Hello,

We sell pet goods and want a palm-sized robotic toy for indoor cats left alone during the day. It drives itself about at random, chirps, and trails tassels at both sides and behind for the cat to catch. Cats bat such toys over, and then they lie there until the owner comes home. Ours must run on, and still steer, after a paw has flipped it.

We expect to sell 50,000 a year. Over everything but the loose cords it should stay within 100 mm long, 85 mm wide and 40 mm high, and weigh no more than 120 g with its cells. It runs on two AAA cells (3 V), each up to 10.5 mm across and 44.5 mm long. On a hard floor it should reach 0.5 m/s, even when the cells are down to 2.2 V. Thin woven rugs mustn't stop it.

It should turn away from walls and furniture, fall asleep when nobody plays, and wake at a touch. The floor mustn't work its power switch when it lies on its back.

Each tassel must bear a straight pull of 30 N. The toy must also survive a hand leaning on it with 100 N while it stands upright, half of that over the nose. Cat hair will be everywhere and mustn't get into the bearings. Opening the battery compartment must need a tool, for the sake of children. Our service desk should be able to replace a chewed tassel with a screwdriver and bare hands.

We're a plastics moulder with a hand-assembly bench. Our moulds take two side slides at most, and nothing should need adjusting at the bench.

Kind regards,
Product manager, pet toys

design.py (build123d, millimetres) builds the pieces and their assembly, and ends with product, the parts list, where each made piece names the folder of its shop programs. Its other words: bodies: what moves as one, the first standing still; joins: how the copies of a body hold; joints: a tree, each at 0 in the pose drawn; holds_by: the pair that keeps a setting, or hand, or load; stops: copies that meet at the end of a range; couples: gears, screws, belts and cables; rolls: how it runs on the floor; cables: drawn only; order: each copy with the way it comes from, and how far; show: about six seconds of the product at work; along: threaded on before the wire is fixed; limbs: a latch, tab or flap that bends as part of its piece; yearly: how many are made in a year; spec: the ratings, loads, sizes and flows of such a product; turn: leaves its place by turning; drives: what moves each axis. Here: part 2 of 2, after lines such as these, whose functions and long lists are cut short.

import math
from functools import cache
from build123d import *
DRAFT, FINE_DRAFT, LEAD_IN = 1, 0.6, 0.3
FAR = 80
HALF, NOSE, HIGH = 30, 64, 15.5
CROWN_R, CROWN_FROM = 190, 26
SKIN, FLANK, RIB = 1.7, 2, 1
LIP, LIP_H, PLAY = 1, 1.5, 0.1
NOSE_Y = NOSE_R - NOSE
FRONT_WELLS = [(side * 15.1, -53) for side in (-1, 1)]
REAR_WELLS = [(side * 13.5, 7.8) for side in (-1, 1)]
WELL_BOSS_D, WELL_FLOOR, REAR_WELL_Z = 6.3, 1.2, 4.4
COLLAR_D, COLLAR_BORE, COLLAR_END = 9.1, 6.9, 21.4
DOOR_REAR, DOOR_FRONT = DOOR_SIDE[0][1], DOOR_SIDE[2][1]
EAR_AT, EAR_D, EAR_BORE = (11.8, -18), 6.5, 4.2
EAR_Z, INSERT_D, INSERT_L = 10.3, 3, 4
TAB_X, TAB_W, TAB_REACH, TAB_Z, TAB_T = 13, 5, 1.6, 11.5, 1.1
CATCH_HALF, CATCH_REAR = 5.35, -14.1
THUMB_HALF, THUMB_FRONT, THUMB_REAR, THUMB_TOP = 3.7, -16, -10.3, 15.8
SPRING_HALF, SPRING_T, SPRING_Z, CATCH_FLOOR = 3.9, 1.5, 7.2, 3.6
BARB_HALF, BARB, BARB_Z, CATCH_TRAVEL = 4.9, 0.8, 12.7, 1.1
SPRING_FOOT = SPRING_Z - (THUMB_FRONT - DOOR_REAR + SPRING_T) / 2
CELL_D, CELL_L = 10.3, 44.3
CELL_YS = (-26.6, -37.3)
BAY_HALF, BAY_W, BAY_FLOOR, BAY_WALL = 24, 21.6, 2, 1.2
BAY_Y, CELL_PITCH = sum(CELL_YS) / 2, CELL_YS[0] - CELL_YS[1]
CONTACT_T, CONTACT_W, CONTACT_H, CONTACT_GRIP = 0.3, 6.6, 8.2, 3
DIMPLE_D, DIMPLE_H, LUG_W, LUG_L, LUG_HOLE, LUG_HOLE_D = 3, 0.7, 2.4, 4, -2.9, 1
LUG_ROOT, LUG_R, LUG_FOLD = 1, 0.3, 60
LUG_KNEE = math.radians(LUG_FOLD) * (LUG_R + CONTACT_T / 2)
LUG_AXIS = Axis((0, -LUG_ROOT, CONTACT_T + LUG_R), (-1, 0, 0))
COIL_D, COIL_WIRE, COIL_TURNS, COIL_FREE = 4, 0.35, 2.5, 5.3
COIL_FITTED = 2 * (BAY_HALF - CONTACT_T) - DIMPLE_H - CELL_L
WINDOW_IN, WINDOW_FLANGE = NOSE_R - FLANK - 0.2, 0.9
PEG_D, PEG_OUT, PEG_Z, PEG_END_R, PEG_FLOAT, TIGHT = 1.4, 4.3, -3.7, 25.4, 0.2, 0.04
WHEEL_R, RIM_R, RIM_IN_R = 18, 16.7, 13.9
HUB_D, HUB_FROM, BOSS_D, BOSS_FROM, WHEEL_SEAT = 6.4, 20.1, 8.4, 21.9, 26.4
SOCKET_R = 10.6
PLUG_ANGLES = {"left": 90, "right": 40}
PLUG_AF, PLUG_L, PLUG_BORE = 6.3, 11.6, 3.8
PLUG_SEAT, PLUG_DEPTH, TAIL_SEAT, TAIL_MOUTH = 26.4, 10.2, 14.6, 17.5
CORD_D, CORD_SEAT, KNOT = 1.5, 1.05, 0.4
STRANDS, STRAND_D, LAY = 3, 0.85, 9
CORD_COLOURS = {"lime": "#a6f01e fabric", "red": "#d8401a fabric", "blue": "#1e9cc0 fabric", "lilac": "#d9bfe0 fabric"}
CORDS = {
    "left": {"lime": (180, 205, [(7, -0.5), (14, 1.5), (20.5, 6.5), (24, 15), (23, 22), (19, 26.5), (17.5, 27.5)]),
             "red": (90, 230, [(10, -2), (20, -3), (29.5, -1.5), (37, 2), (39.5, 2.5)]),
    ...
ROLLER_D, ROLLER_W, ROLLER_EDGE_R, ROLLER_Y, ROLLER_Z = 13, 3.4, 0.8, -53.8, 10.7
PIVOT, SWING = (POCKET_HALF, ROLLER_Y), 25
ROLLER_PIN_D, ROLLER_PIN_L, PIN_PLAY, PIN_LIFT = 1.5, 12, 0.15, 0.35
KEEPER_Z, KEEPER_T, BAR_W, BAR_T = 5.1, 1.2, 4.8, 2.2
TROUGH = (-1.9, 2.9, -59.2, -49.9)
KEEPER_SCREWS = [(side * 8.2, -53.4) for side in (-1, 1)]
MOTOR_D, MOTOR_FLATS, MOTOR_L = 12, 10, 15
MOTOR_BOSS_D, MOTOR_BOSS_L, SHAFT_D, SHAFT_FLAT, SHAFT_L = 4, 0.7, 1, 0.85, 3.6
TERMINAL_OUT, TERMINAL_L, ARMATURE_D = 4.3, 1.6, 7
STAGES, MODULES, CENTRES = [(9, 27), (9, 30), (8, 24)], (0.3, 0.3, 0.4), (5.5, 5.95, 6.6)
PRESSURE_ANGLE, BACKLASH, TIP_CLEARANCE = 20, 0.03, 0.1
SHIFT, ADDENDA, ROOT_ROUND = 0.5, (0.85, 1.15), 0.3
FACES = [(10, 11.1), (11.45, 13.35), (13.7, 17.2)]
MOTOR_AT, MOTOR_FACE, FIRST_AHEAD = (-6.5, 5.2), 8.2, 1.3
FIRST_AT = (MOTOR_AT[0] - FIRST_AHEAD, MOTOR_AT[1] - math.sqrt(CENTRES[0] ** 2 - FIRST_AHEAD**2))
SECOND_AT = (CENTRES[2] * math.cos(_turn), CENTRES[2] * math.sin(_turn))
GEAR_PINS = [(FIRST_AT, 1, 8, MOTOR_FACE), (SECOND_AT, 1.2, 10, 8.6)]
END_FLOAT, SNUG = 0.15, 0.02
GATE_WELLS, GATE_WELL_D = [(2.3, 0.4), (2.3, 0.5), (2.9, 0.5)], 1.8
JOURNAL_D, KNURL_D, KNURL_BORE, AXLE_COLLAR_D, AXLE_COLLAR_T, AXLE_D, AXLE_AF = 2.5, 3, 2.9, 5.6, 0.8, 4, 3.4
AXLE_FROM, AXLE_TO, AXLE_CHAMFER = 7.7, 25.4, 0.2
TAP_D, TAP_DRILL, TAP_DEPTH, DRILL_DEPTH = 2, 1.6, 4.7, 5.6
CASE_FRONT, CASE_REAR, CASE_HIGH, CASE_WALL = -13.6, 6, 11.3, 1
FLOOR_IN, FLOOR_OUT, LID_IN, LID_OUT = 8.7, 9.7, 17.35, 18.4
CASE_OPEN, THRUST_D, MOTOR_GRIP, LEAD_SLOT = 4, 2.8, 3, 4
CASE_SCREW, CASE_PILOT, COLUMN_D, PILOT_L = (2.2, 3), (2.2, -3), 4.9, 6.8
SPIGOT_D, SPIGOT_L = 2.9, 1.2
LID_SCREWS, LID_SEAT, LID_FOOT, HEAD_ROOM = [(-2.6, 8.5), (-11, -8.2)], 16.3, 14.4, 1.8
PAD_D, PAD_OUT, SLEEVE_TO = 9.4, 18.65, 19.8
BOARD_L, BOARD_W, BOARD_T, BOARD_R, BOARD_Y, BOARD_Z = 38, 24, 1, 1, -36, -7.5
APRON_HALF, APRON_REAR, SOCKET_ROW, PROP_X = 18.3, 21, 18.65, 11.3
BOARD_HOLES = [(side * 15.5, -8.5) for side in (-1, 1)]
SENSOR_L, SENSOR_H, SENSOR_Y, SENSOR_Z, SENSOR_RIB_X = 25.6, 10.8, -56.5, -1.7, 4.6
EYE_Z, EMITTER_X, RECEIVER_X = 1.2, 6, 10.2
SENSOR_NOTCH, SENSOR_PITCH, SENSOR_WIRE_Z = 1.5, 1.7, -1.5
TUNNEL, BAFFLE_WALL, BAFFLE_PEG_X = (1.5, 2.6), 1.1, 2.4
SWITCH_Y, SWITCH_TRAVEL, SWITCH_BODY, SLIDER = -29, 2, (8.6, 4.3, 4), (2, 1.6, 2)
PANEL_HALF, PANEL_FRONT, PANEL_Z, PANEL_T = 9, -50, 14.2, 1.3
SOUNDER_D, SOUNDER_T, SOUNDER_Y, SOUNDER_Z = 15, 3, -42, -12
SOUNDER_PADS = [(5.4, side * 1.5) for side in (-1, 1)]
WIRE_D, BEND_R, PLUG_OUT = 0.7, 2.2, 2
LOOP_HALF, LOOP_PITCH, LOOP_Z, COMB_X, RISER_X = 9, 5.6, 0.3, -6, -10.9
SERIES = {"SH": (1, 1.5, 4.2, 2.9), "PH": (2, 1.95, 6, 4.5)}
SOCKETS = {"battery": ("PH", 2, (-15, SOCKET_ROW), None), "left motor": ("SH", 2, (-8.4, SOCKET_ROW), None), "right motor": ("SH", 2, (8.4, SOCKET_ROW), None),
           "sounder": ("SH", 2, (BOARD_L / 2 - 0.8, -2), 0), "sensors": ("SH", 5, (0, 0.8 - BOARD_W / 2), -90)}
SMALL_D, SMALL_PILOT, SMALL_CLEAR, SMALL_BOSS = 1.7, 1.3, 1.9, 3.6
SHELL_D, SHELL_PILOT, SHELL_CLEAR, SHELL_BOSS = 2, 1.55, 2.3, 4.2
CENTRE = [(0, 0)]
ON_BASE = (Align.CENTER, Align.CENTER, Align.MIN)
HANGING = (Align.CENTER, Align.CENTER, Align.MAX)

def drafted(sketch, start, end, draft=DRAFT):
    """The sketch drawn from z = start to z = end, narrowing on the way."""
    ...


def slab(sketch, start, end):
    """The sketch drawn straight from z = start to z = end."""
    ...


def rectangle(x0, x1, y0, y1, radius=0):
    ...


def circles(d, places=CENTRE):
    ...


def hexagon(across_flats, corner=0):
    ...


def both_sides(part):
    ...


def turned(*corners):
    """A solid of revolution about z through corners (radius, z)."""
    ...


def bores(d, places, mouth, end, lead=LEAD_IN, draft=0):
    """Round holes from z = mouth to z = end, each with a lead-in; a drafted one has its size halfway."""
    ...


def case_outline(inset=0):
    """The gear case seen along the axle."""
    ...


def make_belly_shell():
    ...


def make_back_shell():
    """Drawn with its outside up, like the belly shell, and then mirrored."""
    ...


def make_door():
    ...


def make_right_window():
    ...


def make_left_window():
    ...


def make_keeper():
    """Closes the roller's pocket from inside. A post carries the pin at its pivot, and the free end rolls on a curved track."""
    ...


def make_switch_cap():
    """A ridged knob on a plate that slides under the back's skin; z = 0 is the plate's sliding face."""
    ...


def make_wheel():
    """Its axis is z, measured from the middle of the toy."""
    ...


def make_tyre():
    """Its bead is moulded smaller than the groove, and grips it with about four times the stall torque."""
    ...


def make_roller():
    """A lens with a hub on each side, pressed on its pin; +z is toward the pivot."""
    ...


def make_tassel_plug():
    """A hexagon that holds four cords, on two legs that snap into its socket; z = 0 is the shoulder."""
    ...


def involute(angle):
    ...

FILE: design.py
def teeth(stage, member):
    """The pinion (0) or the wheel (1) of a stage, with a tooth on +x. The wheel takes the shift that the centre distance leaves."""
    angle, module, counts = math.radians(PRESSURE_ANGLE), MODULES[stage], STAGES[stage]
    working = math.acos(module * sum(counts) / 2 * math.cos(angle) / CENTRES[stage])
    shifts = SHIFT, (involute(working) - involute(angle)) * sum(counts) / (2 * math.tan(angle)) - SHIFT
    tips = [module * (z / 2 + x + addendum) for z, x, addendum in zip(counts, shifts, ADDENDA)]
    count, tip, root = counts[member], tips[member], CENTRES[stage] - tips[1 - member] - TIP_CLEARANCE
    pitch, thickness = module * count / 2, module * (math.pi / 2 + 2 * shifts[member] * math.tan(angle)) - BACKLASH
    base, foot = pitch * math.cos(angle), root + ROOT_ROUND * module
    start = max(base, foot)

    def half(radius):
        return thickness / (2 * pitch) + involute(angle) - involute(math.acos(base / radius))

    def at(radius, turn):
        return radius * math.cos(turn), radius * math.sin(turn)

    with BuildSketch() as s:
        with BuildLine():
            for k in range(count):
                turn = math.tau * k / count
                for side in (-1, 1):
                    ThreePointArc(*[at(r, turn + side * half(r)) for r in (start, start + 0.4 * (tip - start), tip)])
                    if start > foot:
                        Line(at(foot, turn + side * half(start)), at(start, turn + side * half(start)))
                Line(at(tip, turn - half(tip)), at(tip, turn + half(tip)))
                ThreePointArc(at(foot, turn + half(start)), at(root, turn + math.pi / count), at(foot, turn + math.tau / count - half(start)))
        make_face()
    return s.sketch


def shaft_section(less=0):
    """The motor's shaft where its flat drives the pinion."""
    return circles(SHAFT_D - less) & rectangle(-SHAFT_D, SHAFT_FLAT - SHAFT_D / 2, -SHAFT_D, SHAFT_D)


def make_pinion():
    with BuildPart() as p:
        extrude(teeth(0, 0), amount=MOTOR_FACE + SHAFT_L - FACES[0][0] + PLAY, dir=(0, 0, 1))
        add([slab(shaft_section(SNUG), 0, SHAFT_L), *bores(SHAFT_D - SNUG, CENTRE, 0, LEAD_IN * 0.6, LEAD_IN / 2)], mode=Mode.SUBTRACT)
    return p.part


def gate_well(stage):
    """Sinks the gate in the inner face of a stage's wheel, so that its vestige clears the case's floor and the teeth of the gear before."""
    radius, depth = GATE_WELLS[stage]
    return drafted(circles(GATE_WELL_D, [(radius, 0)]), 0, depth, 10)


def compound_gear(stage):
    """The wheel of one stage with the pinion of the next."""
    start = FACES[stage][0]
    with BuildPart() as p:
        extrude(teeth(stage, 1), amount=FACES[stage][1] - start, dir=(0, 0, 1))
        extrude(teeth(stage + 1, 0), amount=FACES[stage + 1][1] - start, dir=(0, 0, 1))
        add([*bores(GEAR_PINS[stage][1] + PLAY, CENTRE, 0, LID_IN), gate_well(stage)], mode=Mode.SUBTRACT)
    return p.part


def make_first_gear():
    return compound_gear(0)


def make_second_gear():
    return compound_gear(1)


def make_output_gear():
    """Pressed on the knurl until the axle's collar seats in its recess; it carries torque only."""
    wide = FACES[2][1] - FACES[2][0]
    with BuildPart() as p:
        extrude(teeth(2, 1), amount=wide, dir=(0, 0, 1))
        add([slab(circles(AXLE_COLLAR_D + 2 * PLAY), wide - AXLE_COLLAR_T, wide), *bores(KNURL_BORE, CENTRE, wide - AXLE_COLLAR_T, 0), gate_well(2)], mode=Mode.SUBTRACT)
    return p.part


def axle_profile():
    """The half axle's outline as (radius, z), with z measured from the middle of the toy."""
    seat, collar = FACES[2]
    return [(0, AXLE_FROM), (JOURNAL_D / 2 - AXLE_CHAMFER, AXLE_FROM), (JOURNAL_D / 2, AXLE_FROM + AXLE_CHAMFER), (JOURNAL_D / 2, seat - 0.5), (KNURL_D / 2, seat),
            (KNURL_D / 2, collar - AXLE_COLLAR_T), (AXLE_COLLAR_D / 2, collar - AXLE_COLLAR_T), (AXLE_COLLAR_D / 2, collar), (AXLE_D / 2, collar),
            (AXLE_D / 2, AXLE_TO - 2 * AXLE_CHAMFER), (AXLE_D / 2 - 2 * AXLE_CHAMFER, AXLE_TO), (0, AXLE_TO)]


def make_half_axle():
    """One piece of steel from the gear case to the wheel screw. Its collar, behind the lid, takes the pull on a tassel."""
    # The gear's seat is knurled to 3.1 and passes no bearing; drawn plain
    with BuildPart() as p:
        add(turned(*axle_profile()))
        add(slab(circles(2 * AXLE_D) - hexagon(AXLE_AF), HUB_FROM, AXLE_TO), mode=Mode.SUBTRACT)
        thread, drilled = AXLE_TO - TAP_DEPTH, AXLE_TO - DRILL_DEPTH
        point = drilled - TAP_DRILL / 2 / math.tan(math.radians(59))
        add(turned((0, AXLE_TO), (TAP_D / 2, AXLE_TO), (TAP_D / 2, thread), (TAP_DRILL / 2, thread), (TAP_DRILL / 2, drilled), (0, point)), mode=Mode.SUBTRACT)
    return p.part


def motor_outline(grow=0):
    return circles(MOTOR_D + 2 * grow) & rectangle(-FAR, FAR, -MOTOR_FLATS / 2 - grow, MOTOR_FLATS / 2 + grow)


def lid_ears(grow=0):
    """Two sunk corners of the lid, open to its edge, in which the screws' heads lie below its face."""
    (x0, y0), (x1, y1), room, out = *LID_SCREWS, HEAD_ROOM + grow, CASE_HIGH / 2
    return rectangle(x0 - room, x0 + room, y0 - room, y0 + out, room - 0.3) + rectangle(x1 - out, x1 + room, y1 - out, y1 + room, room - 0.3)


def skirt_outline(inset=0):
    return case_outline(inset) & rectangle(-FAR, MOTOR_AT[0] + MOTOR_D / 2 + PLAY + CASE_WALL - inset, -FAR, FAR)


def make_gear_case():
    """One of two like halves: a skirt round both motors, a floor, and a cup for one gear train. z is measured from the middle of the toy."""
    motor_y, other = MOTOR_AT[0], (MOTOR_AT[0], -MOTOR_AT[1])
    with BuildPart() as p:
        add([slab(case_outline(), FLOOR_IN, FLOOR_OUT), drafted(case_outline(), FLOOR_OUT, LID_IN, FINE_DRAFT), drafted(skirt_outline(), FLOOR_IN, 0, FINE_DRAFT)])
        add([drafted(case_outline(CASE_WALL), LID_IN, FLOOR_OUT, FINE_DRAFT), drafted(skirt_outline(CASE_WALL - 0.05), 0, FLOOR_IN, FINE_DRAFT)], mode=Mode.SUBTRACT)
        # The cup is open toward the rear screw column; a slot lets the other motor's leads out
        add(drafted(rectangle(CASE_OPEN, FAR / 4, -CASE_HIGH, CASE_HIGH), LID_IN, FLOOR_OUT, FINE_DRAFT), mode=Mode.SUBTRACT)
        add(drafted(rectangle(CASE_FRONT - 1, CASE_FRONT + 2, other[1] - LEAD_SLOT / 2, other[1] + LEAD_SLOT / 2), 0, FLOOR_IN, FINE_DRAFT), mode=Mode.SUBTRACT)
        # Ribs between the motors, and a socket into which this half's motor is pressed
        for edge, way in ((CASE_FRONT + 0.5, 1), (motor_y + MOTOR_D / 2 + 0.6, -1)):
            add(drafted(rectangle(edge, edge + way * 2.7, -0.58, 0.58), FLOOR_IN, 0, FINE_DRAFT))
        other_room = motor_outline(END_FLOAT).moved(Pos(other)) + rectangle(motor_y - 3.9, motor_y + 3.9, -RIB, RIB)
        socket = slab(skirt_outline(CASE_WALL / 2) & rectangle(-FAR, FAR, -0.8, FAR), MOTOR_FACE - MOTOR_GRIP, FLOOR_IN)
        add(socket - slab(other_room, 0, MOTOR_L - MOTOR_FACE + END_FLOAT))
        # A stop behind the other motor, which also carries the second pin, and the axle's inner bearing
        add(slab(circles(3, [other, SECOND_AT]), MOTOR_L + MOTOR_BOSS_L - MOTOR_FACE + 0.05, FLOOR_IN))
        add(slab(circles(JOURNAL_D + 1.9), AXLE_FROM - END_FLOAT - RIB, FLOOR_IN))
        # Columns that join the halves: one passes a screw, the other takes the other half's, and its spigot locates that half
        add(drafted(circles(COLUMN_D, [CASE_SCREW, CASE_PILOT]), FLOOR_IN, 0, FINE_DRAFT))
        with Locations(CASE_PILOT):
            add(turned((0, 0), (SPIGOT_D / 2, 0), (SPIGOT_D / 2, LEAD_IN - SPIGOT_L), (SPIGOT_D / 2 - LEAD_IN / 2, -SPIGOT_L), (0, -SPIGOT_L)))
        add([*bores(SPIGOT_D + PLAY / 2, [CASE_SCREW], 0, SPIGOT_L + PLAY, LEAD_IN / 2), *bores(SMALL_CLEAR + PLAY, [CASE_SCREW], SPIGOT_L, FLOOR_OUT, draft=FINE_DRAFT),
             *bores(SMALL_PILOT, [CASE_PILOT], -SPIGOT_L, PILOT_L, LEAD_IN / 2, FINE_DRAFT), slab(circles(SMALL_CLEAR, [CASE_PILOT]), PILOT_L, FLOOR_OUT)], mode=Mode.SUBTRACT)
        # Thrust bosses of the gears; bosses for the lid's screws, under notches that take the lid's ears
        add([slab(circles(THRUST_D, [at]), FLOOR_OUT, face[0] - END_FLOAT) for at, face in zip((FIRST_AT, SECOND_AT), FACES)])
        add(drafted(circles(SMALL_BOSS + 0.3, LID_SCREWS) & case_outline(CASE_WALL / 2), FLOOR_OUT, LID_FOOT, FINE_DRAFT))
        add(slab(lid_ears(RIB + PLAY / 2), LID_FOOT, LID_IN), mode=Mode.SUBTRACT)
        # Seats for the motor, the axle, the screws and the pins
        add([slab(motor_outline(-TIGHT / 2).moved(Pos(MOTOR_AT)), MOTOR_FACE - MOTOR_GRIP, MOTOR_FACE), *bores(MOTOR_BOSS_D + PLAY, [MOTOR_AT], MOTOR_FACE, FLOOR_OUT),
             *bores(JOURNAL_D + PLAY, CENTRE, FLOOR_OUT, AXLE_FROM - END_FLOAT), *bores(SMALL_PILOT, LID_SCREWS, LID_FOOT, FLOOR_OUT)], mode=Mode.SUBTRACT)
        for (at, d, length, start), face in zip(GEAR_PINS, FACES):
            add(bores(d - SNUG, [at], face[0] - END_FLOAT, start, LEAD_IN / 2), mode=Mode.SUBTRACT)
    return p.part


def make_gear_lid():
    """Carries the axle's outer bearing. Its sleeve lies in the shells' collar and its pad on their cheek, which take the wheel's loads; z = 0 is its inner face."""
    thick, thrust, pad = LID_OUT - LID_IN, FACES[1][1] + END_FLOAT - LID_IN, PAD_OUT - LID_IN
    (_, first_d, first_l, first_from), (_, second_d, _, _) = GEAR_PINS
    with BuildPart() as p:
        add([slab(case_outline(0.05), 0, thick), drafted(circles(THRUST_D + 0.4, [FIRST_AT]), 0, thrust)])
        # Tapered ears lead the lid into the case before it meets the pins
        add(drafted(lid_ears(RIB), 0, LID_FOOT - LID_IN, 5) & slab(case_outline(0.05), -HIGH, 0))
        add(slab(lid_ears(), LID_SEAT - LID_IN, thick), mode=Mode.SUBTRACT)
        # Post that keeps the pinion on its shaft
        add(drafted(circles(THRUST_D - 0.8, [MOTOR_AT]), 0, MOTOR_FACE + SHAFT_L + 2 * END_FLOAT - LID_IN))
        add([slab(circles(PAD_D) + circles(4.6, [SECOND_AT]), thick, pad), slab(circles(COLLAR_BORE - 2 * PLAY), pad, SLEEVE_TO - LID_IN)])
        chamfer(p.edges().group_by(Axis.Z)[-1], LEAD_IN)
        add([*bores(AXLE_D + PLAY, CENTRE, 0, SLEEVE_TO - LID_IN, 0.2), slab(circles(SMALL_CLEAR, LID_SCREWS), LID_FOOT - LID_IN, 0),
             *bores(first_d + SNUG, [FIRST_AT], thrust, first_from + first_l + PLAY - LID_IN), *bores(second_d + SNUG, [SECOND_AT], 0, pad)], mode=Mode.SUBTRACT)
    return p.part


# ---------------------------------------------------------------- contacts, boards and baffles

def contact_outline(pitch=0):
    """A contact plate standing on y = 0, with its lug below. With a pitch it bridges two cells."""
    half = (CONTACT_W + pitch) / 2
    side = [(LUG_W / 2 - 0.5, -LUG_L), (LUG_W / 2, 0.5 - LUG_L), (LUG_W / 2, 0), (half - 0.3, 0), (half, 1.2), (half, CONTACT_GRIP),
            (half - 0.3, CONTACT_GRIP + 1), (half - 0.3, CONTACT_H - 1), (half - 1.3, CONTACT_H)]
    return side + [(-x, y) for x, y in reversed(side)]


def contact_blank(pitch=0, dimple=None):
    """As stamped, with the lug straight."""
    with BuildPart() as p:
        with BuildSketch() as blank:
            Polygon(*contact_outline(pitch), align=None)
            fillet(blank.vertices(), CONTACT_T / 2)
            if not pitch:
                with Locations((0, LUG_HOLE)):
                    Circle(LUG_HOLE_D / 2, mode=Mode.SUBTRACT)
        extrude(amount=CONTACT_T)
        if dimple is not None:
            with Locations((dimple, CELL_D / 2, CONTACT_T)):
                Cone(DIMPLE_D / 2 + DIMPLE_H, DIMPLE_D / 2, DIMPLE_H, align=ON_BASE)
            with Locations((dimple, CELL_D / 2, 0)):
                Cone(DIMPLE_D / 2 + DIMPLE_H, DIMPLE_D / 2, DIMPLE_H, align=ON_BASE, mode=Mode.SUBTRACT)
    return p.part

def contact(pitch=0, dimple=None):
    """As fitted, with the lug folded over under the bay's floor."""
    blank = contact_blank(pitch, dimple)
    with BuildPart() as p:
        add(blank)
        split(bisect_by=Plane.XZ.offset(LUG_ROOT), keep=Keep.BOTTOM)
        revolve(p.faces().sort_by(Axis.Y)[0], LUG_AXIS, LUG_FOLD)
        add(folded(blank.split(Plane.XZ.offset(LUG_ROOT + LUG_KNEE))))
    return p.part


def folded(shape):
    return shape.moved(Pos(0, LUG_KNEE)).rotate(LUG_AXIS, LUG_FOLD)


def make_plus_contact():
    return contact(dimple=0)


def make_minus_contact():
    return contact()


def make_bridge_contact():
    return contact(CELL_PITCH, -CELL_PITCH / 2)


def make_cell_spring():
    with BuildPart() as p:
        Cylinder(COIL_D / 2, COIL_FITTED, align=ON_BASE)
        Hole(COIL_D / 2 - COIL_WIRE)
    return p.part


def make_main_board():
    """Its narrower apron reaches out from under the bay, and carries the upright sockets."""
    edge = [(BOARD_L / 2, -BOARD_W / 2), (BOARD_L / 2, BOARD_W / 2), (APRON_HALF, BOARD_W / 2 + 1.5), (APRON_HALF, APRON_REAR)]
    with BuildPart() as p:
        with BuildSketch() as outline:
            Polygon(*edge, *[(-x, y) for x, y in reversed(edge)], align=None)
            fillet(outline.vertices(), BOARD_R)
            add(circles(SMALL_CLEAR + PLAY, BOARD_HOLES), mode=Mode.SUBTRACT)
        extrude(amount=BOARD_T)
    return p.part


def baffle_pegs():
    return [(side * BAFFLE_PEG_X, EYE_Z - SENSOR_Z - PLAY) for side in (-1, 1)]


def make_sensor_board():
    """Notched for its two ribs, and for the trough of the roller's keeper."""
    with BuildPart() as p:
        with BuildSketch():
            RectangleRounded(SENSOR_L, SENSOR_H, BOARD_R)
            with Locations(*[(side * SENSOR_RIB_X, -SENSOR_H / 2) for side in (-1, 1)]):
                RectangleRounded(RIB + 1.2, 2 * SENSOR_NOTCH, 0.5, mode=Mode.SUBTRACT)
            with Locations((0, KEEPER_Z - BAR_T - SENSOR_Z + SENSOR_NOTCH - 0.25)):
                RectangleRounded(2 * (TROUGH[1] + RIB + 0.3), 2 * SENSOR_NOTCH, 0.5, mode=Mode.SUBTRACT)
            add(circles(PEG_D - PLAY, baffle_pegs()), mode=Mode.SUBTRACT)
        extrude(amount=BOARD_T)
    return p.part


def tunnel(wall=0):
    """From the right emitter to just behind its window; z = 0 is the sensor board's face."""
    wide, high = (size / 2 + wall for size in TUNNEL)
    eye = EYE_Z - SENSOR_Z
    with BuildPart() as p:
        add(drafted(rectangle(EMITTER_X - wide, EMITTER_X + wide, eye - high, eye + high, wall), HIGH / 3, 0, -FINE_DRAFT))
        with Locations((0, 0, SENSOR_Y - BOARD_T - NOSE_Y)):
            Cylinder(WINDOW_IN - PLAY, 2 * SENSOR_H, rotation=(90, 0, 0), mode=Mode.INTERSECT)
    return p.part


def make_baffle():
    """Two closed black tunnels that keep the emitters' light from the receivers, on a bar that is pegged to the sensor board."""
    eye = EYE_Z - SENSOR_Z
    with BuildPart() as p:
        add([*both_sides(tunnel(BAFFLE_WALL)), slab(rectangle(-EMITTER_X, EMITTER_X, eye - 1.1, eye + 1.1), 0, BAY_WALL)])
        add(both_sides(tunnel()), mode=Mode.SUBTRACT)
        with Locations(*baffle_pegs()):
            Cylinder(PEG_D / 2, BOARD_T + LEAD_IN, align=HANGING)
        chamfer(p.edges().group_by(Axis.Z)[0], 0.2)
    return p.part


# ---------------------------------------------------------------- bought parts

def make_motor_can():
    """z = 0 is its front face."""
    with BuildPart() as p:
        add(slab(motor_outline(), -MOTOR_L, 0))
        chamfer(p.edges().group_by(Axis.Z)[-1], 0.3)
        add(slab(circles(MOTOR_BOSS_D), -MOTOR_L - MOTOR_BOSS_L, MOTOR_BOSS_L))
        with Locations(*[(side * TERMINAL_OUT, 0, -MOTOR_L) for side in (-1, 1)]):
            Box(0.3, 1.4, TERMINAL_L, align=HANGING)
        add(slab(circles(SHAFT_D + 0.04), -MOTOR_L - 0.05, MOTOR_BOSS_L), mode=Mode.SUBTRACT)
        add(slab(circles(ARMATURE_D + 0.6), 2 - MOTOR_L, -1), mode=Mode.SUBTRACT)
    return p.part


def make_motor_rotor():
    with BuildPart() as p:
        add([slab(circles(SHAFT_D), -MOTOR_L, MOTOR_BOSS_L), slab(shaft_section(), 0, SHAFT_L), slab(circles(ARMATURE_D), 2.1 - MOTOR_L, -1.1)])
        chamfer(p.edges().group_by(Axis.Z)[-1], 0.1)
    return p.part


def screw(d, length, head_d, head_h, point):
    """A cross-recessed pan head screw."""
    with BuildPart() as p:
        add(turned((0, -length), (d / 2 - point * d / 2, -length), (d / 2, point * d - length), (d / 2, 0), (head_d / 2, 0), (head_d / 2, head_h / 2), (head_d / 3, head_h), (0, head_h)))
        with Locations((0, 0, head_h)):
            with PolarLocations(0, 2, angular_range=180):
                Box(head_d / 2, d / 4, head_h * 0.7, align=HANGING, mode=Mode.SUBTRACT)
    return p.part


def make_small_screw():
    return screw(SMALL_D, 6, 3.2, 1.4, 0.8)


def make_case_screw():
    return screw(SMALL_D, 16, 3.2, 1.4, 0.8)


def make_shell_screw():
    return screw(SHELL_D, 8, 3.8, 1.65, 0.8)


def make_machine_screw():
    return screw(TAP_D, 5, 4, 1.6, 0.15)


def make_door_insert():
    with BuildPart() as p:
        Cylinder(INSERT_D / 2, INSERT_L, align=HANGING)
        Hole(1)
    return p.part


def dowel(d, length):
    with BuildPart() as p:
        Cylinder(d / 2, length, align=ON_BASE)
        chamfer(p.edges().filter_by(GeomType.CIRCLE), d / 10)
    return p.part


def make_gear_pin():
    return dowel(*GEAR_PINS[0][1:3])


def make_long_gear_pin():
    return dowel(*GEAR_PINS[1][1:3])


def make_roller_pin():
    return dowel(ROLLER_PIN_D, ROLLER_PIN_L)


def make_cell():
    radius, shoulder = CELL_D / 2, CELL_L - 1.2
    return turned((0, 0), (radius - 0.4, 0), (radius, 0.5), (radius, shoulder - 0.5), (radius - 0.4, shoulder), (1.85, shoulder), (1.85, CELL_L), (0, CELL_L))


def make_sounder():
    """Its diaphragm faces +z at z = 0."""
    with BuildPart() as p:
        Cylinder(SOUNDER_D / 2, SOUNDER_T - 1, align=HANGING)
        Cylinder(SOUNDER_D / 4, SOUNDER_T, align=HANGING)
        with Locations(*[(x, y, 1 - SOUNDER_T) for x, y in SOUNDER_PADS]):
            Box(1.6, 1.2, 0.4, align=HANGING)
    return p.part


def make_switch_body():
    """Hangs under the board from z = 0."""
    with BuildPart() as p:
        Box(*SWITCH_BODY, align=HANGING)
        with Locations((0, 0, -SWITCH_BODY[2] + 2)):
            Box(2 * SLIDER[0] + SWITCH_TRAVEL + 0.04, SLIDER[1] + 1.1, 1.6, align=HANGING, mode=Mode.SUBTRACT)
            Box(SLIDER[0] + SWITCH_TRAVEL + 0.2, SLIDER[1] + PLAY, 2, align=HANGING, mode=Mode.SUBTRACT)
    return p.part


def make_switch_slider():
    with BuildPart() as p:
        with Locations((0, 0, -SWITCH_BODY[2] + 1.97)):
            Box(2 * SLIDER[0], SLIDER[1] + 1, 1.54, align=HANGING)
            Box(SLIDER[0], SLIDER[1], SLIDER[2] + 1.97, align=HANGING)
    return p.part


def socket_housing(series, ways):
    """A JST socket; its mouth at x = 0 faces +x."""
    pitch, margin, deep, high = SERIES[series]
    half = (ways - 1) * pitch / 2 + margin
    with BuildPart() as p:
        add(slab(rectangle(-deep, 0, -half, half), 0, high))
        add(plug_housing(series, ways, SNUG), mode=Mode.SUBTRACT)
    return p.part


def plug_housing(series, ways, grip=0):
    """Its nose with a key underneath, and its grip outside the socket."""
    pitch, margin, deep, high = SERIES[series]
    half, nose = (ways - 1) * pitch / 2 + margin, 0.7 * deep
    with BuildPart() as p:
        add(slab(rectangle(-nose, 0, grip + 0.5 - half, half - 0.5 - grip), 0.6, high - 0.5))
        add(slab(rectangle(-nose, 0, -0.4, 0.4), 0.3, 0.6))
        add(slab(rectangle(0, PLUG_OUT, -half, half), 0.1, high))
    return p.part


def make_battery_socket():
    return socket_housing("PH", 2)


def make_battery_plug():
    return plug_housing("PH", 2)


def make_sensor_socket():
    return socket_housing(*SOCKETS["sensors"][:2])


def make_sensor_plug():
    return plug_housing(*SOCKETS["sensors"][:2])


def make_lead_socket():
    return socket_housing("SH", 2)


def make_sounder_socket():
    return socket_housing("SH", 2)


def make_lead_plug():
    return plug_housing("SH", 2)


# ---------------------------------------------------------------- places

# Belly up, the toy rests on its tyres and on the crown of its back
_run, _drop = CROWN_FROM, CROWN_R - HIGH
REST = math.degrees(math.atan2(_drop, _run) - math.asin((CROWN_R - WHEEL_R) / math.hypot(_run, _drop)))
BODY = Pos(0, 0, WHEEL_R) * Rot(REST, 0, 0)
DRIVE = {"left": BODY * Rot(0, 180, 0) * Plane.YZ.location, "right": BODY * Plane.YZ.location}
WHEELS = {side: DRIVE[side] * Rot(0, 0, PLUG_ANGLES[side]) for side in DRIVE}
PLUGS = {**{side: WHEELS[side] * Pos(SOCKET_R, 0, PLUG_SEAT) for side in DRIVE}, "tail": BODY * Pos(0, TAIL_SEAT, 0) * Rot(-90, 0, 0)}
ROLLER = BODY * Pos(0, ROLLER_Y, ROLLER_Z) * Rot(0, 90, 0)
BOARD = BODY * Pos(0, BOARD_Y, BOARD_Z)
SENSORS = BODY * Pos(0, SENSOR_Y, SENSOR_Z) * Rot(90, 0, 0)


def port(series, ways, at, angle):
    """The mouth of a socket on the main board."""
    deep, high = SERIES[series][2:]
    stand = Rot(0, 0, angle) if angle is not None else Plane((0, -high / 2, deep), (0, 0, 1), (0, 1, 0)).location
    return BOARD * Pos(*at, BOARD_T) * stand


PORTS = {name: port(*socket) for name, socket in SOCKETS.items()}
LEAD_PORTS = [PORTS[name] for name in ("left motor", "right motor", "sounder")]


def bay_end(side, y):
    """On the bay's end wall, at its floor, with z pointing into the bay."""
    return BODY * Plane((side * BAY_HALF, y, BAY_FLOOR), (0, -side, 0), (-side, 0, 0)).location


def cell_place(side, y):
    """At the minus end of a cell whose spring stands on that side."""
    return bay_end(side, y) * Pos(0, CELL_D / 2, CONTACT_T + COIL_FITTED)


def meshed(driver_at, wheel_at, wheel_angle, stage):
    """The angle at which a stage's pinion stands in the gaps of its wheel."""
    pinion, wheel = STAGES[stage]
    line = math.degrees(math.atan2(driver_at[1] - wheel_at[1], driver_at[0] - wheel_at[0]))
    return line + 180 + 180 / pinion - (wheel_angle - line) * wheel / pinion


SECOND_ANGLE = meshed(SECOND_AT, (0, 0), 0, 2)
FIRST_ANGLE = meshed(FIRST_AT, SECOND_AT, SECOND_ANGLE, 1)
PINION_ANGLE = meshed(MOTOR_AT, FIRST_AT, FIRST_ANGLE, 0)
SIDES = list(DRIVE.values())

if __name__ == "__main__":
    small_screw, shell_screw, gear_case, gear_lid = make_small_screw(), make_shell_screw(), make_gear_case(), make_gear_lid()
    motor_can, motor_rotor, pinion, first_gear, second_gear = make_motor_can(), make_motor_rotor(), make_pinion(), make_first_gear(), make_second_gear()
    output_gear, half_axle, wheel, tyre, tassel_plug = make_output_gear(), make_half_axle(), make_wheel(), make_tyre(), make_tassel_plug()
    cell, cell_spring, lead_socket, lead_plug = make_cell(), make_cell_spring(), make_lead_socket(), make_lead_plug()
    machine_screw, case_screw, gear_pin, long_gear_pin = make_machine_screw(), make_case_screw(), make_gear_pin(), make_long_gear_pin()
    cells = [cell_place(-1, CELL_YS[0]), cell_place(1, CELL_YS[1])]
    assembly = Compound(children=[
        BODY * make_back_shell(),  # Back shell-1
        BODY * make_belly_shell(),  # Belly shell-1
        BODY * make_door(),  # Battery door-1
        BODY * make_left_window(),  # Left window-1
        BODY * make_right_window(),  # Right window-1
        *[BODY * Pos(*at, z + WELL_FLOOR) * shell_screw for wells, z in ((FRONT_WELLS, 0), (REAR_WELLS, REAR_WELL_Z)) for at in wells],  # Shell screw
        BODY * Pos(*EAR_AT, EAR_Z + 1) * machine_screw,  # Door screw-1
        BODY * Pos(*EAR_AT, EAR_Z) * make_door_insert(),  # Door insert-1
        ROLLER * make_roller(),  # Nose roller-1
        ROLLER * Pos(0, 0, -ROLLER_PIN_L / 2) * make_roller_pin(),  # Roller pin-1
        BODY * Pos(0, 0, KEEPER_Z) * make_keeper(),  # Roller keeper-1
        *[BODY * Pos(*at, KEEPER_Z - BAR_T) * Rot(180, 0, 0) * shell_screw for at in KEEPER_SCREWS],  # Keeper screw
        *[side * gear_case for side in SIDES],  # Gear case
        *[side * Pos(*CASE_SCREW, FLOOR_OUT) * case_screw for side in SIDES],  # Case screw
        *[side * Pos(0, 0, LID_IN) * gear_lid for side in SIDES],  # Gear lid
        *[side * Pos(*at, LID_SEAT) * small_screw for side in SIDES for at in LID_SCREWS],  # Lid screw
        *[side * Pos(*FIRST_AT, GEAR_PINS[0][3]) * gear_pin for side in SIDES],  # Gear pin
        *[side * Pos(*SECOND_AT, GEAR_PINS[1][3]) * long_gear_pin for side in SIDES],  # Long gear pin
        *[side * Pos(*MOTOR_AT, MOTOR_FACE) * motor_can for side in SIDES],  # Motor can
        *[side * Pos(*MOTOR_AT, MOTOR_FACE) * Rot(0, 0, PINION_ANGLE) * motor_rotor for side in SIDES],  # Motor rotor
        *[side * Pos(*MOTOR_AT, FACES[0][0] - PLAY) * Rot(0, 0, PINION_ANGLE) * pinion for side in SIDES],  # Motor pinion
        *[side * Pos(*FIRST_AT, FACES[0][0]) * Rot(0, 0, FIRST_ANGLE) * first_gear for side in SIDES],  # First gear
        *[side * Pos(*SECOND_AT, FACES[1][0]) * Rot(0, 0, SECOND_ANGLE) * second_gear for side in SIDES],  # Second gear
        *[side * Pos(0, 0, FACES[2][0]) * output_gear for side in SIDES],  # Output gear
        *[place * half_axle for place in WHEELS.values()],  # Half axle
        *[place * wheel for place in WHEELS.values()],  # Wheel
        *[place * tyre for place in WHEELS.values()],  # Tyre
        *[place * Pos(0, 0, WHEEL_SEAT) * machine_screw for place in WHEELS.values()],  # Wheel screw
        *[place * tassel_plug for place in PLUGS.values()],  # Tassel plug
        bay_end(1, CELL_YS[0]) * make_plus_contact(),  # Plus contact-1
        bay_end(1, CELL_YS[1]) * make_minus_contact(),  # Minus contact-1
        bay_end(-1, BAY_Y) * make_bridge_contact(),  # Bridge contact-1
        *[place * Pos(0, 0, -COIL_FITTED) * cell_spring for place in cells],  # Cell spring
        *[place * cell for place in cells],  # Cell
        BOARD * make_main_board(),  # Main board-1
        *[BOARD * Pos(*at, BOARD_T) * small_screw for at in BOARD_HOLES],  # Board screw
        *[place * lead_socket for place in LEAD_PORTS[:2]],  # Lead socket
        PORTS["sounder"] * make_sounder_socket(),  # Sounder socket-1
        *[place * lead_plug for place in LEAD_PORTS],  # Lead plug
        PORTS["battery"] * make_battery_socket(),  # Battery socket-1
        PORTS["battery"] * make_battery_plug(),  # Battery plug-1
        PORTS["sensors"] * make_sensor_socket(),  # Sensor socket-1
        PORTS["sensors"] * make_sensor_plug(),  # Sensor plug-1
        SENSORS * make_sensor_board(),  # Sensor board-1
        SENSORS * Pos(0, 0, BOARD_T) * make_baffle(),  # Light baffle-1
        BODY * Pos(0, SOUNDER_Y, SOUNDER_Z) * Rot(180, 0, 0) * make_sounder(),  # Sounder-1
        BODY * Pos(0, SWITCH_Y, BOARD_Z) * make_switch_body(),  # Power switch-1
        BODY * Pos(SWITCH_TRAVEL / 2, SWITCH_Y, BOARD_Z) * make_switch_slider(),  # Switch slider-1
        BODY * Pos(SWITCH_TRAVEL / 2, SWITCH_Y, PANEL_T - PANEL_Z + PLAY) * make_switch_cap(),  # Switch cap-1
    ])


# ---------------------------------------------------------------- product

def point(place, *at):
    return [round(v, 3) for v in (place * Pos(*at)).position]


def way(place, *along):
    return [round(v, 5) for v in ((place * Pos(*along)).position - place.position).normalized()]


def wire(colour, *stations):
    """A 28 AWG lead through stations (point, heading), both in the body's frame."""
    return {"d": WIRE_D, "finish": f"{colour} plastic", "through": [["body", point(BODY, *at), way(BODY, *heading)] for at, heading in stations]}


def pin_of(port, number):
    """Where a lead leaves its plug, in the body's frame."""
    series, ways = SOCKETS[port][:2]
    pitch, high = SERIES[series][0], SERIES[series][3]
    return tuple((BODY.inverse() * PORTS[port] * Pos(PLUG_OUT, (number - (ways + 1) / 2) * pitch, high / 2)).position)


def battery_lead(k):
    """From a lug to the board, in a loop under the bay that lets the belly shell lie open beside the back; it rises behind the bay and comes down into its plug."""
    (x, y, z), apart = pin_of("battery", k + 1), (0.5 - k) * (WIRE_D + PLAY)
    lug = (BODY.inverse() * bay_end(1, CELL_YS[k]) * Pos(folded(Vertex(0, LUG_HOLE, CONTACT_T / 2)).center())).position
    rear, middle, front = BAY_Y + LOOP_PITCH + apart, BAY_Y - apart, BAY_Y - LOOP_PITCH + apart
    riser, behind = RISER_X - apart, y - 1.5
    return [(tuple(lug), (-1, 0, 0)), ((LOOP_HALF, front, LOOP_Z), (-1, 0, 0)), ((-LOOP_HALF, front, LOOP_Z), (-1, 0, 0)),
            ((-LOOP_HALF - (middle - front) / 2, (front + middle) / 2, LOOP_Z), (0, 1, 0)), ((-LOOP_HALF, middle, LOOP_Z), (1, 0, 0)),
            ((LOOP_HALF, middle, LOOP_Z), (1, 0, 0)), ((LOOP_HALF + (rear - middle) / 2, (middle + rear) / 2, LOOP_Z), (0, 1, 0)),
            ((LOOP_HALF, rear, LOOP_Z), (-1, 0, 0)), ((RISER_X + 3, rear, LOOP_Z), (-1, 0, 0)), ((riser, rear + 3, LOOP_Z - 0.5), (0, 1, 0)),
            ((riser, behind - BEND_R, z - BEND_R), (0, 1, 0)), ((riser, behind, z), (0, 0, 1)),
            (((x + riser) / 2, (y + behind) / 2, z + BEND_R + 0.4 + apart), (x - riser, y - behind, 0)), ((x, y, z), (0, 0, -1))]


def motor_lead(name, side, k):
    """The motors lie head to tail, so each one's terminals are across the toy from its wheel. Its leads cross back to that wheel's socket, and have 12 mm to spare."""
    x, z, apart = -side * (MOTOR_L - MOTOR_FACE + TERMINAL_L - 0.5), side * MOTOR_AT[1], (k - 0.5) * (WIRE_D + PLAY)
    y, (px, py, pz) = MOTOR_AT[0] + (2 * k - 1) * TERMINAL_OUT, pin_of(f"{name} motor", k + 1)
    # The rear terminal's lead passes outside the motor's boss; both leave by the slot in the case's front
    path = [((x, y, z + side * 0.6), (0, -1, side)), ((x, MOTOR_AT[0], z + side * 2.7), (0, -1, 0))] if k else [((x, y, z - side * 0.3), (0, -1, 0))]
    high, lane = z + side * (0.2 + k * (WIRE_D + PLAY)) - side * 0.6, CASE_FRONT - 1.2
    path.append(((x, CASE_FRONT + 1.2, high), (0, -1, 0)))
    if side > 0:
        path += [((x, lane - apart, z - 2.6), (0, 0, -1)), ((x + BEND_R + 0.5, lane - apart, z - 5.3), (1, 0, 0)), ((-1, lane - apart, z - 5.8), (1, 0, -0.5))]
    else:
        path += [((x - 2.4, lane, high), (-1, 0, 0))]
    rise, low = px - side * 2 * BEND_R, pz - 2 * BEND_R + 1.2
    return [*path, ((rise - side * (BEND_R + 0.4), py + side * 1.2 - apart, low), (side, 0, 0)), ((rise, py - apart, pz - 0.4), (0, 0, 1)),
            (((px + rise) / 2, py - apart, pz + BEND_R), (side, 0, 0)), ((px, py, pz), (0, 0, -1))]


def leads():
    out = []
    for k, colour in enumerate(("red", "black")):
        out += [wire(colour, *battery_lead(k)), wire(colour, *motor_lead("left", -1, k)), wire(colour, *motor_lead("right", 1, k))]
        # Board to the sounder, round the board's edge
        x, y, z = pin_of("sounder", k + 1)
        pad, low = SOUNDER_PADS[k], z - 2 * BEND_R
        out.append(wire(("yellow", "white")[k], ((x, y, z), (1, 0, 0)), ((x + BEND_R, y, z - BEND_R), (0, 0, -1)), ((x, y, low), (-1, 0, 0)),
                        ((pad[0], SOUNDER_Y + pad[1], SOUNDER_Z + SOUNDER_T - 0.4), (-1, 0, 0))))
    # Board to the sensor board, with slack to lift it out
    for k, colour in enumerate(("orange", "red", "green", "blue", "black")):
        (x, y, z), pad = pin_of("sensors", k + 1), (k - 2) * SENSOR_PITCH
        out.append(wire(colour, ((x, y, z), (0, -1, 0)), ((x, y - BEND_R, z - BEND_R), (0, 0, -1)), (((x + pad) / 2, y - 2 * BEND_R, z - 2 * BEND_R), (0, -1, 0)),
                        ((pad, y - 3 * BEND_R, z - BEND_R), (0, 0, 1)), ((pad, SENSOR_Y + WIRE_D / 2, SENSOR_WIRE_Z), (0, 0, 1))))
    return out


def knot(centre, along, aside):
    """Stations (point, heading) of an overhand knot: a trefoil with one lobe opened."""
    frame = Plane(centre, -along, along.cross(aside))
    for u in (k * 0.55 for k in range(-3, 4)):
        at = Vector(math.sin(u) + 2 * math.sin(2 * u), math.cos(u) - 2 * math.cos(2 * u) - 1, -1.8 * math.sin(3 * u))
        heading = Vector(math.cos(u) + 4 * math.cos(2 * u), 4 * math.sin(2 * u) - math.sin(u), -5.4 * math.cos(3 * u))
        yield frame.from_local_coords(at * KNOT), frame.from_local_coords(heading) - centre


def cord(tassel, colour):
    """A cord in its plug's frame, glued in down to the floor of the bore: diameter and stations of each twisted strand, and of the knotted end."""
    seat, bearing, curve = CORDS[tassel][colour]
    root, aside = Vector(CORD_SEAT, 0).rotate(Axis.Z, seat), Vector(1, 0).rotate(Axis.Z, bearing)
    line = [root + aside * out + Vector(0, 0, PLUG_L + along) for along, out in [(-PLUG_DEPTH, 0), (0, 0), *curve]]
    runs = [(b - a).normalized() for a, b in zip(line, line[1:])]
    heads = [runs[0], runs[0], *((a + b).normalized() for a, b in zip(runs[1:], runs[2:]))]
    middle = Wire([Edge.make_spline(line[k:k + 2], heads[k:k + 2]) for k in range(len(heads) - 1)])
    normal, radius, count = runs[0].cross(aside), (CORD_D - STRAND_D) / 2, round(4 * middle.length / LAY)
    for strand in range(STRANDS):
        stations = []
        for k in range(count + 1):
            along, turn = middle % (k / count), math.tau * (k / 4 + strand / STRANDS)
            out = normal * math.cos(turn) + along.cross(normal) * math.sin(turn)
            stations.append((middle @ (k / count) + out * radius, along + along.cross(out) * (math.tau * radius / LAY)))
        yield STRAND_D, stations
    # The knot is one plain strand
    yield CORD_D, [*knot(line[-2], heads[-1], runs[0]), (line[-1], runs[-1])]


def cords():
    return [{"d": d, "finish": finish, "through": [["body" if tassel == "tail" else f"{tassel} wheel", point(place, *at), way(place, *head)] for at, head in stations]}
            for tassel, place in PLUGS.items() for colour, finish in CORD_COLOURS.items() for d, stations in cord(tassel, colour)]


def made(folder, material, finish, **more):
    return {"folder": folder, "material": material, "finish": finish, **more}


def put(copies, direction, travel):
    return {"put": copies if isinstance(copies, list) else [copies], "from": direction, "travel": travel}


def numbered(name, count, first=1):
    return [f"{name}-{k}" for k in range(first, first + count)]


UP, DOWN, FORWARD, REARWARD, RIGHT = way(BODY, 0, 0, 1), way(BODY, 0, 0, -1), way(BODY, 0, -1, 0), way(BODY, 0, 1, 0), way(BODY, 1, 0, 0)
OUT = {side: way(place, 0, 0, 1) for side, place in DRIVE.items()}
IN = {side: way(place, 0, 0, -1) for side, place in DRIVE.items()}
PLUGGED = {"battery": ("Battery socket-1", "Battery plug-1"), "left motor": ("Lead socket-1", "Lead plug-1"), "right motor": ("Lead socket-2", "Lead plug-2"),
           "sounder": ("Sounder socket-1", "Lead plug-3"), "sensors": ("Sensor socket-1", "Sensor plug-1")}
SOLDERED = [socket for socket, plug in PLUGGED.values()]
EACH = list(enumerate(DRIVE, 1))
WHITE, NATURAL = "#f2f3f2 plastic", "#ece8dc plastic"
MOTOR = "N20 brushed motor 3 V, 13500 rpm, 0.8 mN m and 0.5 A at stall, 1 mm shaft with a flat"
SWITCH = "slide switch SS12D07VG2, 0.3 A, 2 mm travel"


def side_groups(n, side):
    return [{"group": f"{side} motor", "steps": [{"put": [f"Motor can-{n}", f"Motor rotor-{n}"]}, put(f"Motor pinion-{n}", OUT[side], 5)]},
            {"group": f"{side} axle", "steps": [{"put": [f"Half axle-{n}"]}, put(f"Output gear-{n}", IN[side], 11)]},
            {"group": f"{side} half", "steps": [{"put": [f"Gear case-{n}"]}, put([f"Gear pin-{n}", f"Long gear pin-{n}"], OUT[side], 12), put(f"@{side} motor", IN[side], 18)]},
            {"group": f"{side} wheel", "steps": [{"put": [f"Wheel-{n}"]}, put(f"Tyre-{n}", IN[side], 8)]}]


def gear_steps(n, side):
    return [put(f"Case screw-{n}", OUT[side], 24), put(f"First gear-{n}", OUT[side], 10), put(f"Second gear-{n}", OUT[side], 10), put(f"@{side} axle", OUT[side], 12),
            put(f"Gear lid-{n}", OUT[side], 14), put(numbered("Lid screw", 2, 2 * n - 1), OUT[side], 10)]


def plug_in(name, travel=3.5):
    return put(PLUGGED[name][1], way(PORTS[name], 1, 0, 0), travel)


product = {
    "name": "Interactive cat toy",
    "yearly": 50000,
    "pieces": {
        "Back shell": made("back_shell", "ABS", WHITE),
        "Belly shell": made("belly_shell", "ABS", WHITE),
        "Battery door": made("battery_door", "ABS", WHITE),
        "Left window": made("left_window", "PC", "#7f898b plastic"),
        "Right window": made("right_window", "PC", "#7f898b plastic"),
        "Nose roller": made("nose_roller", "acetal (POM)", WHITE),
        "Roller keeper": made("roller_keeper", "acetal (POM)", WHITE),
        "Gear case": made("gear_case", "acetal (POM)", NATURAL),
        "Gear lid": made("gear_lid", "acetal (POM)", NATURAL),
        "Motor pinion": made("motor_pinion", "PA6", NATURAL),
        "First gear": made("first_gear", "PA6", NATURAL),
        "Second gear": made("second_gear", "PA6", NATURAL),
        "Output gear": made("output_gear", "acetal (POM)", WHITE),
        "Half axle": made("half_axle", "bolt steel 23MnB4", "nickel",
                          threads=[{"male": False, "d": TAP_D, "pitch": 0.4, "from": [0, 0, AXLE_TO], "to": [0, 0, AXLE_TO - TAP_DEPTH]}]),
        "Wheel": made("wheel", "ABS", WHITE),
        "Tyre": made("tyre", "TPE", "#e9ebea plastic"),
        "Tassel plug": made("tassel_plug", "PC", WHITE),
        "Switch cap": made("switch_cap", "ABS", WHITE),
        "Plus contact": made("plus_contact", "brass C260", "nickel", set=True),
        "Minus contact": made("minus_contact", "brass C260", "nickel", set=True),
        "Bridge contact": made("bridge_contact", "brass C260", "nickel", set=True),
        "Cell spring": made("cell_spring", "spring steel", "nickel"),
        "Main board": made("main_board", "FR4", "green"),
        "Sensor board": made("sensor_board", "FR4", "green"),
        "Light baffle": made("light_baffle", "ABS", "black plastic"),
        "Motor can": {"bought": MOTOR, "material": "steel", "finish": "zinc steel", "grams": 4},
        "Motor rotor": {"bought": MOTOR, "material": "steel", "finish": "steel", "grams": 1.5},
        "Power switch": {"bought": SWITCH, "material": "steel", "finish": "zinc steel", "grams": 0.3},
        "Switch slider": {"bought": SWITCH, "material": "PA6", "finish": "black plastic", "grams": 0.05},
        "Sounder": {"bought": "speaker 15 x 3, 32 ohm 0.25 W", "material": "steel", "finish": "black plastic", "grams": 1.5},
        "Battery socket": {"bought": "JST B2B-PH-K-S top-entry socket, 2 A a way", "material": "PA6", "finish": NATURAL, "grams": 0.17},
        "Battery plug": {"bought": "JST PHR-2 keyed plug, 2 A a way", "material": "PA6", "finish": WHITE, "grams": 0.12},
        "Lead socket": {"bought": "JST BM02B-SRSS-TB top-entry socket, 1 A a way", "material": "PA6", "finish": NATURAL, "grams": 0.06},
        "Sounder socket": {"bought": "JST SM02B-SRSS-TB socket, 1 A a way", "material": "PA6", "finish": NATURAL, "grams": 0.06},
        "Lead plug": {"bought": "JST SHR-02V-S keyed plug, 1 A a way", "material": "PA6", "finish": WHITE, "grams": 0.04},
        "Sensor socket": {"bought": "JST SM05B-SRSS-TB socket, 1 A a way", "material": "PA6", "finish": NATURAL, "grams": 0.09},
        "Sensor plug": {"bought": "JST SHR-05V-S keyed plug, 1 A a way", "material": "PA6", "finish": WHITE, "grams": 0.06},
        "Cell": {"bought": "CELL AAA", "grams": 11.5},
        "Gear pin": {"bought": "ISO2338 1x8"},
        "Long gear pin": {"bought": "ISO2338 1.2x10"},
        "Roller pin": {"bought": "hardened parallel pin ISO 8734 1.5 x 12", "material": "steel", "finish": "steel", "grams": 0.17},
        **{f"{name} screw": {"bought": "TAPPING 2x8"} for name in ("Shell", "Keeper")},
        **{f"{name} screw": {"bought": "TAPPING 1.7x6"} for name in ("Lid", "Board")},
        "Case screw": {"bought": "TAPPING 1.7x16"},
        **{f"{name} screw": {"bought": "ISO7045 M2x5"} for name in ("Wheel", "Door")},  # bought with a nylon locking patch
        "Door insert": {"bought": "INSERT M2x4"},
    },
    "bodies": {
        "body": ["Back shell-1"],
        **{f"{side} wheel": [f"{name}-{n}" for name in ("Half axle", "Output gear", "Wheel", "Tyre", "Wheel screw", "Tassel plug")] for n, side in EACH},
        **{f"{side} second gear": [f"Second gear-{n}"] for n, side in EACH},
        **{f"{side} first gear": [f"First gear-{n}"] for n, side in EACH},
        **{f"{side} rotor": [f"Motor rotor-{n}", f"Motor pinion-{n}"] for n, side in EACH},
        "roller": ["Nose roller-1", "Roller pin-1"],
        "switch": ["Switch slider-1", "Switch cap-1"],
    },

    "joins": [
        *[[f"Output gear-{n}", f"Half axle-{n}", "press"] for n, side in EACH],
        # These fits only hold for assembly: the shaft's flat drives the pinion and the lid's post keeps it on; the closed case shuts motors and pins in
        *[[f"Motor pinion-{n}", f"Motor rotor-{n}", "press"] for n, side in EACH],
        *[[f"{name}-{n}", f"Gear case-{n}", "press"] for n, side in EACH for name in ("Motor can", "Gear pin", "Long gear pin")],
        ["Nose roller-1", "Roller pin-1", "press"],
        *[[f"{side} window-1", "Back shell-1", "press"] for side in ("Left", "Right")],  # by two pegs each, in a hole and a slot, until the belly shell traps the flanges
        *[[f"Tyre-{n}", f"Wheel-{n}", "snap"] for n, side in EACH],  # stretched over the flange into the groove
        *[[f"Tassel plug-{n}", f"Wheel-{n}", "snap"] for n, side in EACH],
        *[["Tassel plug-3", shell, "snap"] for shell in ("Back shell-1", "Belly shell-1")],
        ["Battery door-1", "Belly shell-1", "snap"],
        ["Door insert-1", "Belly shell-1", "press"],  # knurled, and melted in with a hot tip
        *[[f"{name} contact-1", "Belly shell-1", "stake"] for name in ("Plus", "Minus", "Bridge")],  # its lug is folded over
        ["Cell spring-1", "Bridge contact-1", "solder"], ["Cell spring-2", "Minus contact-1", "solder"],
        *[[copy, "Main board-1", "solder"] for copy in (*SOLDERED, "Power switch-1")],
        *[[plug, socket, "press"] for socket, plug in PLUGGED.values()],  # held by the connector's own friction lock
        ["Light baffle-1", "Sensor board-1", "press"],
        ["Sounder-1", "Back shell-1", "glue"],
    ],
    "joints": [
        *[{"name": f"{side} {name}", "type": "hinge", "on": "body", "moves": f"{side} {name}", "at": point(DRIVE[side], *at, z), "axis": RIGHT}
          for side in DRIVE for name, at, z in (("wheel", (0, 0), LID_IN), ("second gear", SECOND_AT, FACES[1][1]), ("first gear", FIRST_AT, FACES[0][1]), ("rotor", MOTOR_AT, MOTOR_FACE))],
        # The pin turns with the roller, so its free end rolls along the track: to the rear stop when the toy runs ahead, to the front one when it backs.
        # Backing thus turns the toy away from an obstacle on any floor, with no skidding; a motor on each wheel adds curves and spins on hard floors
        {"name": "roller", "type": "ball", "on": "body", "moves": "roller", "at": point(BODY, *PIVOT, ROLLER_Z), "axis": RIGHT,
         "range": {"tilt": [0, SWING], "lean": [-round(math.degrees(PIN_LIFT / ROLLER_PIN_L), 1), 0]}},
        {"name": "switch", "type": "slide", "on": "body", "moves": "switch", "at": point(BODY, SWITCH_TRAVEL / 2, SWITCH_Y, BOARD_Z - SWITCH_BODY[2]), "axis": RIGHT,
         "range": [-SWITCH_TRAVEL, 0], "holds_by": ["Switch slider-1", "Power switch-1"]},
    ],
    # The thumb draws the catch's free leg forward against its stops; the whole U bends, not one hinge at its foot
    "limbs": [{"name": "catch", "of": "Battery door-1", "box": [[-CATCH_HALF, THUMB_FRONT - 0.5, CATCH_FLOOR], [CATCH_HALF, THUMB_REAR + 1, THUMB_TOP + 1]],
               "at": point(BODY, 0, THUMB_FRONT - 0.5, SPRING_FOOT), "axis": RIGHT, "range": [0, round(math.degrees(CATCH_TRAVEL / (BARB_Z - SPRING_FOOT)), 1)]}],
    "stops": [*[{"joint": "switch", "at": at, "between": ["Switch slider-1", "Power switch-1"]} for at in (-SWITCH_TRAVEL, 0)],
              *[{"joint": "roller.tilt", "at": at, "between": ["Roller pin-1", "Belly shell-1"]} for at in (0, SWING)]],
    "couples": [{"follows": f"{side} {follower}", "drive": f"{side} {leader}", "ratio": -STAGES[stage][1] / STAGES[stage][0], "between": [f"{small}-{n}", f"{large}-{n}"]}
                for n, side in EACH for stage, follower, leader, small, large in (
                    (2, "second gear", "wheel", "Second gear", "Output gear"), (1, "first gear", "second gear", "First gear", "Second gear"), (0, "rotor", "first gear", "Motor pinion", "First gear"))],
    # 0.8 mN m at stall, 30:1 and 70 % in the gears; 450 rpm at the wheel without load. The tyre slips at about the rated torque
    "drives": [{"joint": f"{side} wheel", "by": [f"Motor can-{n}", f"Motor rotor-{n}"], "rated": 0.004, "peak": 0.016, "speed": 2700, "brake": False} for n, side in EACH],
    "rolls": {"along": [0, -1, 0], "wheels": [[f"{side} wheel", f"Tyre-{n}"] for n, side in EACH]},
    # Rail VBAT: two AAA cells, 3 V falling to 2.2 V, 0.3 A running; with both motors stalled 1 A on fresh cells, and it sags to 1.5 V on flat ones. The battery lead
    # reaches J1; a resettable 1.1 A fuse and a MOSFET against reversed cells follow, and the power switch cuts the rail through a second MOSFET.
    # Rail +3V3: a step-up converter that runs down to 0.9 V, 15 mA; it feeds the controller, which reads VBAT to stop on a stall or flat cells.
    # Left and right motor: a bridge of four MOSFETs each (4 A) on VBAT, by J2 and J3; shorting the motor brakes it, and there are no encoders.
    # Sounder: a MOSFET on the controller, by J4. Wake switch: on the main board, to a controller input.
    # Obstacle sensors, by J5: one controller pin drives both emitters in bursts of 38 kHz (BEAM, 8 mA); another feeds both receivers steadily while the toy
    # is awake (EYES, 3.3 V, 2 mA). These pass only that carrier, so room light doesn't trip them; their outputs return as LEFT and RIGHT.
    # A dab of hot-melt glue relieves each soldered end and holds the battery leads in their fork; it isn't drawn
    "cables": leads() + cords(),
    # Leads are soldered to motors, sounder and sensor board, and cords glued, before these go in; the battery leads before their lugs are folded.
    # Gears and bores are greased before the lids close. None of this has a step of its own
    "order": [
        *[step for n, side in EACH for step in side_groups(n, side)],
        {"group": "gearbox", "steps": [{"put": ["@left half"]}, put("@right half", OUT["right"], 18), *[step for n, side in EACH for step in gear_steps(n, side)]]},
        {"group": "bridge", "steps": [{"put": ["Bridge contact-1"]}, put("Cell spring-1", OUT["right"], 5)]},
        {"group": "minus", "steps": [{"put": ["Minus contact-1"]}, put("Cell spring-2", OUT["left"], 5)]},
        {"group": "roller", "steps": [{"put": ["Nose roller-1"]}, put("Roller pin-1", RIGHT, 14)]},
        {"group": "belly", "steps": [
            {"put": ["Belly shell-1"]}, put("Door insert-1", UP, 12), put("Plus contact-1", UP, 20), put("@minus", UP, 20), put("@bridge", UP, 20),
            put("@roller", DOWN, 22), put("Roller keeper-1", DOWN, 14), put(numbered("Keeper screw", 2), DOWN, 12)]},
        {"group": "board", "steps": [{"put": ["Main board-1"]}, put(SOLDERED, UP, 8), put(["Power switch-1", "Switch slider-1"], DOWN, 8)]},
        {"group": "sensors", "steps": [{"put": ["Sensor board-1"]}, put("Light baffle-1", FORWARD, 5)]},
        {"put": ["Back shell-1"]},
        put(["Left window-1", "Right window-1"], FORWARD, 12),
        put("Sounder-1", UP, 20), put("Switch cap-1", UP, 22), put("@board", UP, 22), put(numbered("Board screw", 2), UP, 18), plug_in("sounder"),
        plug_in("sensors"), put("@sensors", UP, 16),
        put("@gearbox", UP, 20), *[plug_in(name, 18) for name in ("left motor", "right motor", "battery")],
        put("@belly", UP, 16), put(numbered("Shell screw", 4), UP, 24),
        *[step for n, side in EACH for step in (put(f"@{side} wheel", OUT[side], 12), put(f"Wheel screw-{n}", OUT[side], 10), put(f"Tassel plug-{n}", OUT[side], 9))],
        put("Tassel plug-3", REARWARD, 9),
        put(numbered("Cell", 2), UP, 16),
        {"put": ["Battery door-1"], "turn": {"at": point(BODY, 0, DOOR_FRONT, TAB_Z + TAB_T), "axis": RIGHT, "angle": 25},
         "path": [[3 * v for v in way(BODY, 0, 2, 1)], [15 * v for v in UP]]},
        put("Door screw-1", UP, 12),
    ],
    "show": [{"move": {"switch": -SWITCH_TRAVEL}, "seconds": 0.5},
             *[{"move": {"roll": run, "roller.turn": round(math.degrees(2 * run / ROLLER_D)), "roller.tilt": swing}, "seconds": seconds}
               for run, swing, seconds in ((130, 0, 1.5), (40, SWING, 1.2), (110, 0, 1), (-40, SWING, 1.8))]],
    "spec": {"grams": 100, "volts": 3,
             # A cat's pull on each tassel, and a hand that leans on the upright toy
             "loads": [*[{"on": f"Tassel plug-{n}", "newtons": 30, "way": way(place, 0, 0, 1)} for n, place in enumerate(PLUGS.values(), 1)],
                       {"on": "Nose roller-1", "newtons": 50, "way": DOWN}, *[{"on": f"Tyre-{n}", "newtons": 25, "way": DOWN} for n, side in EACH]]},
}
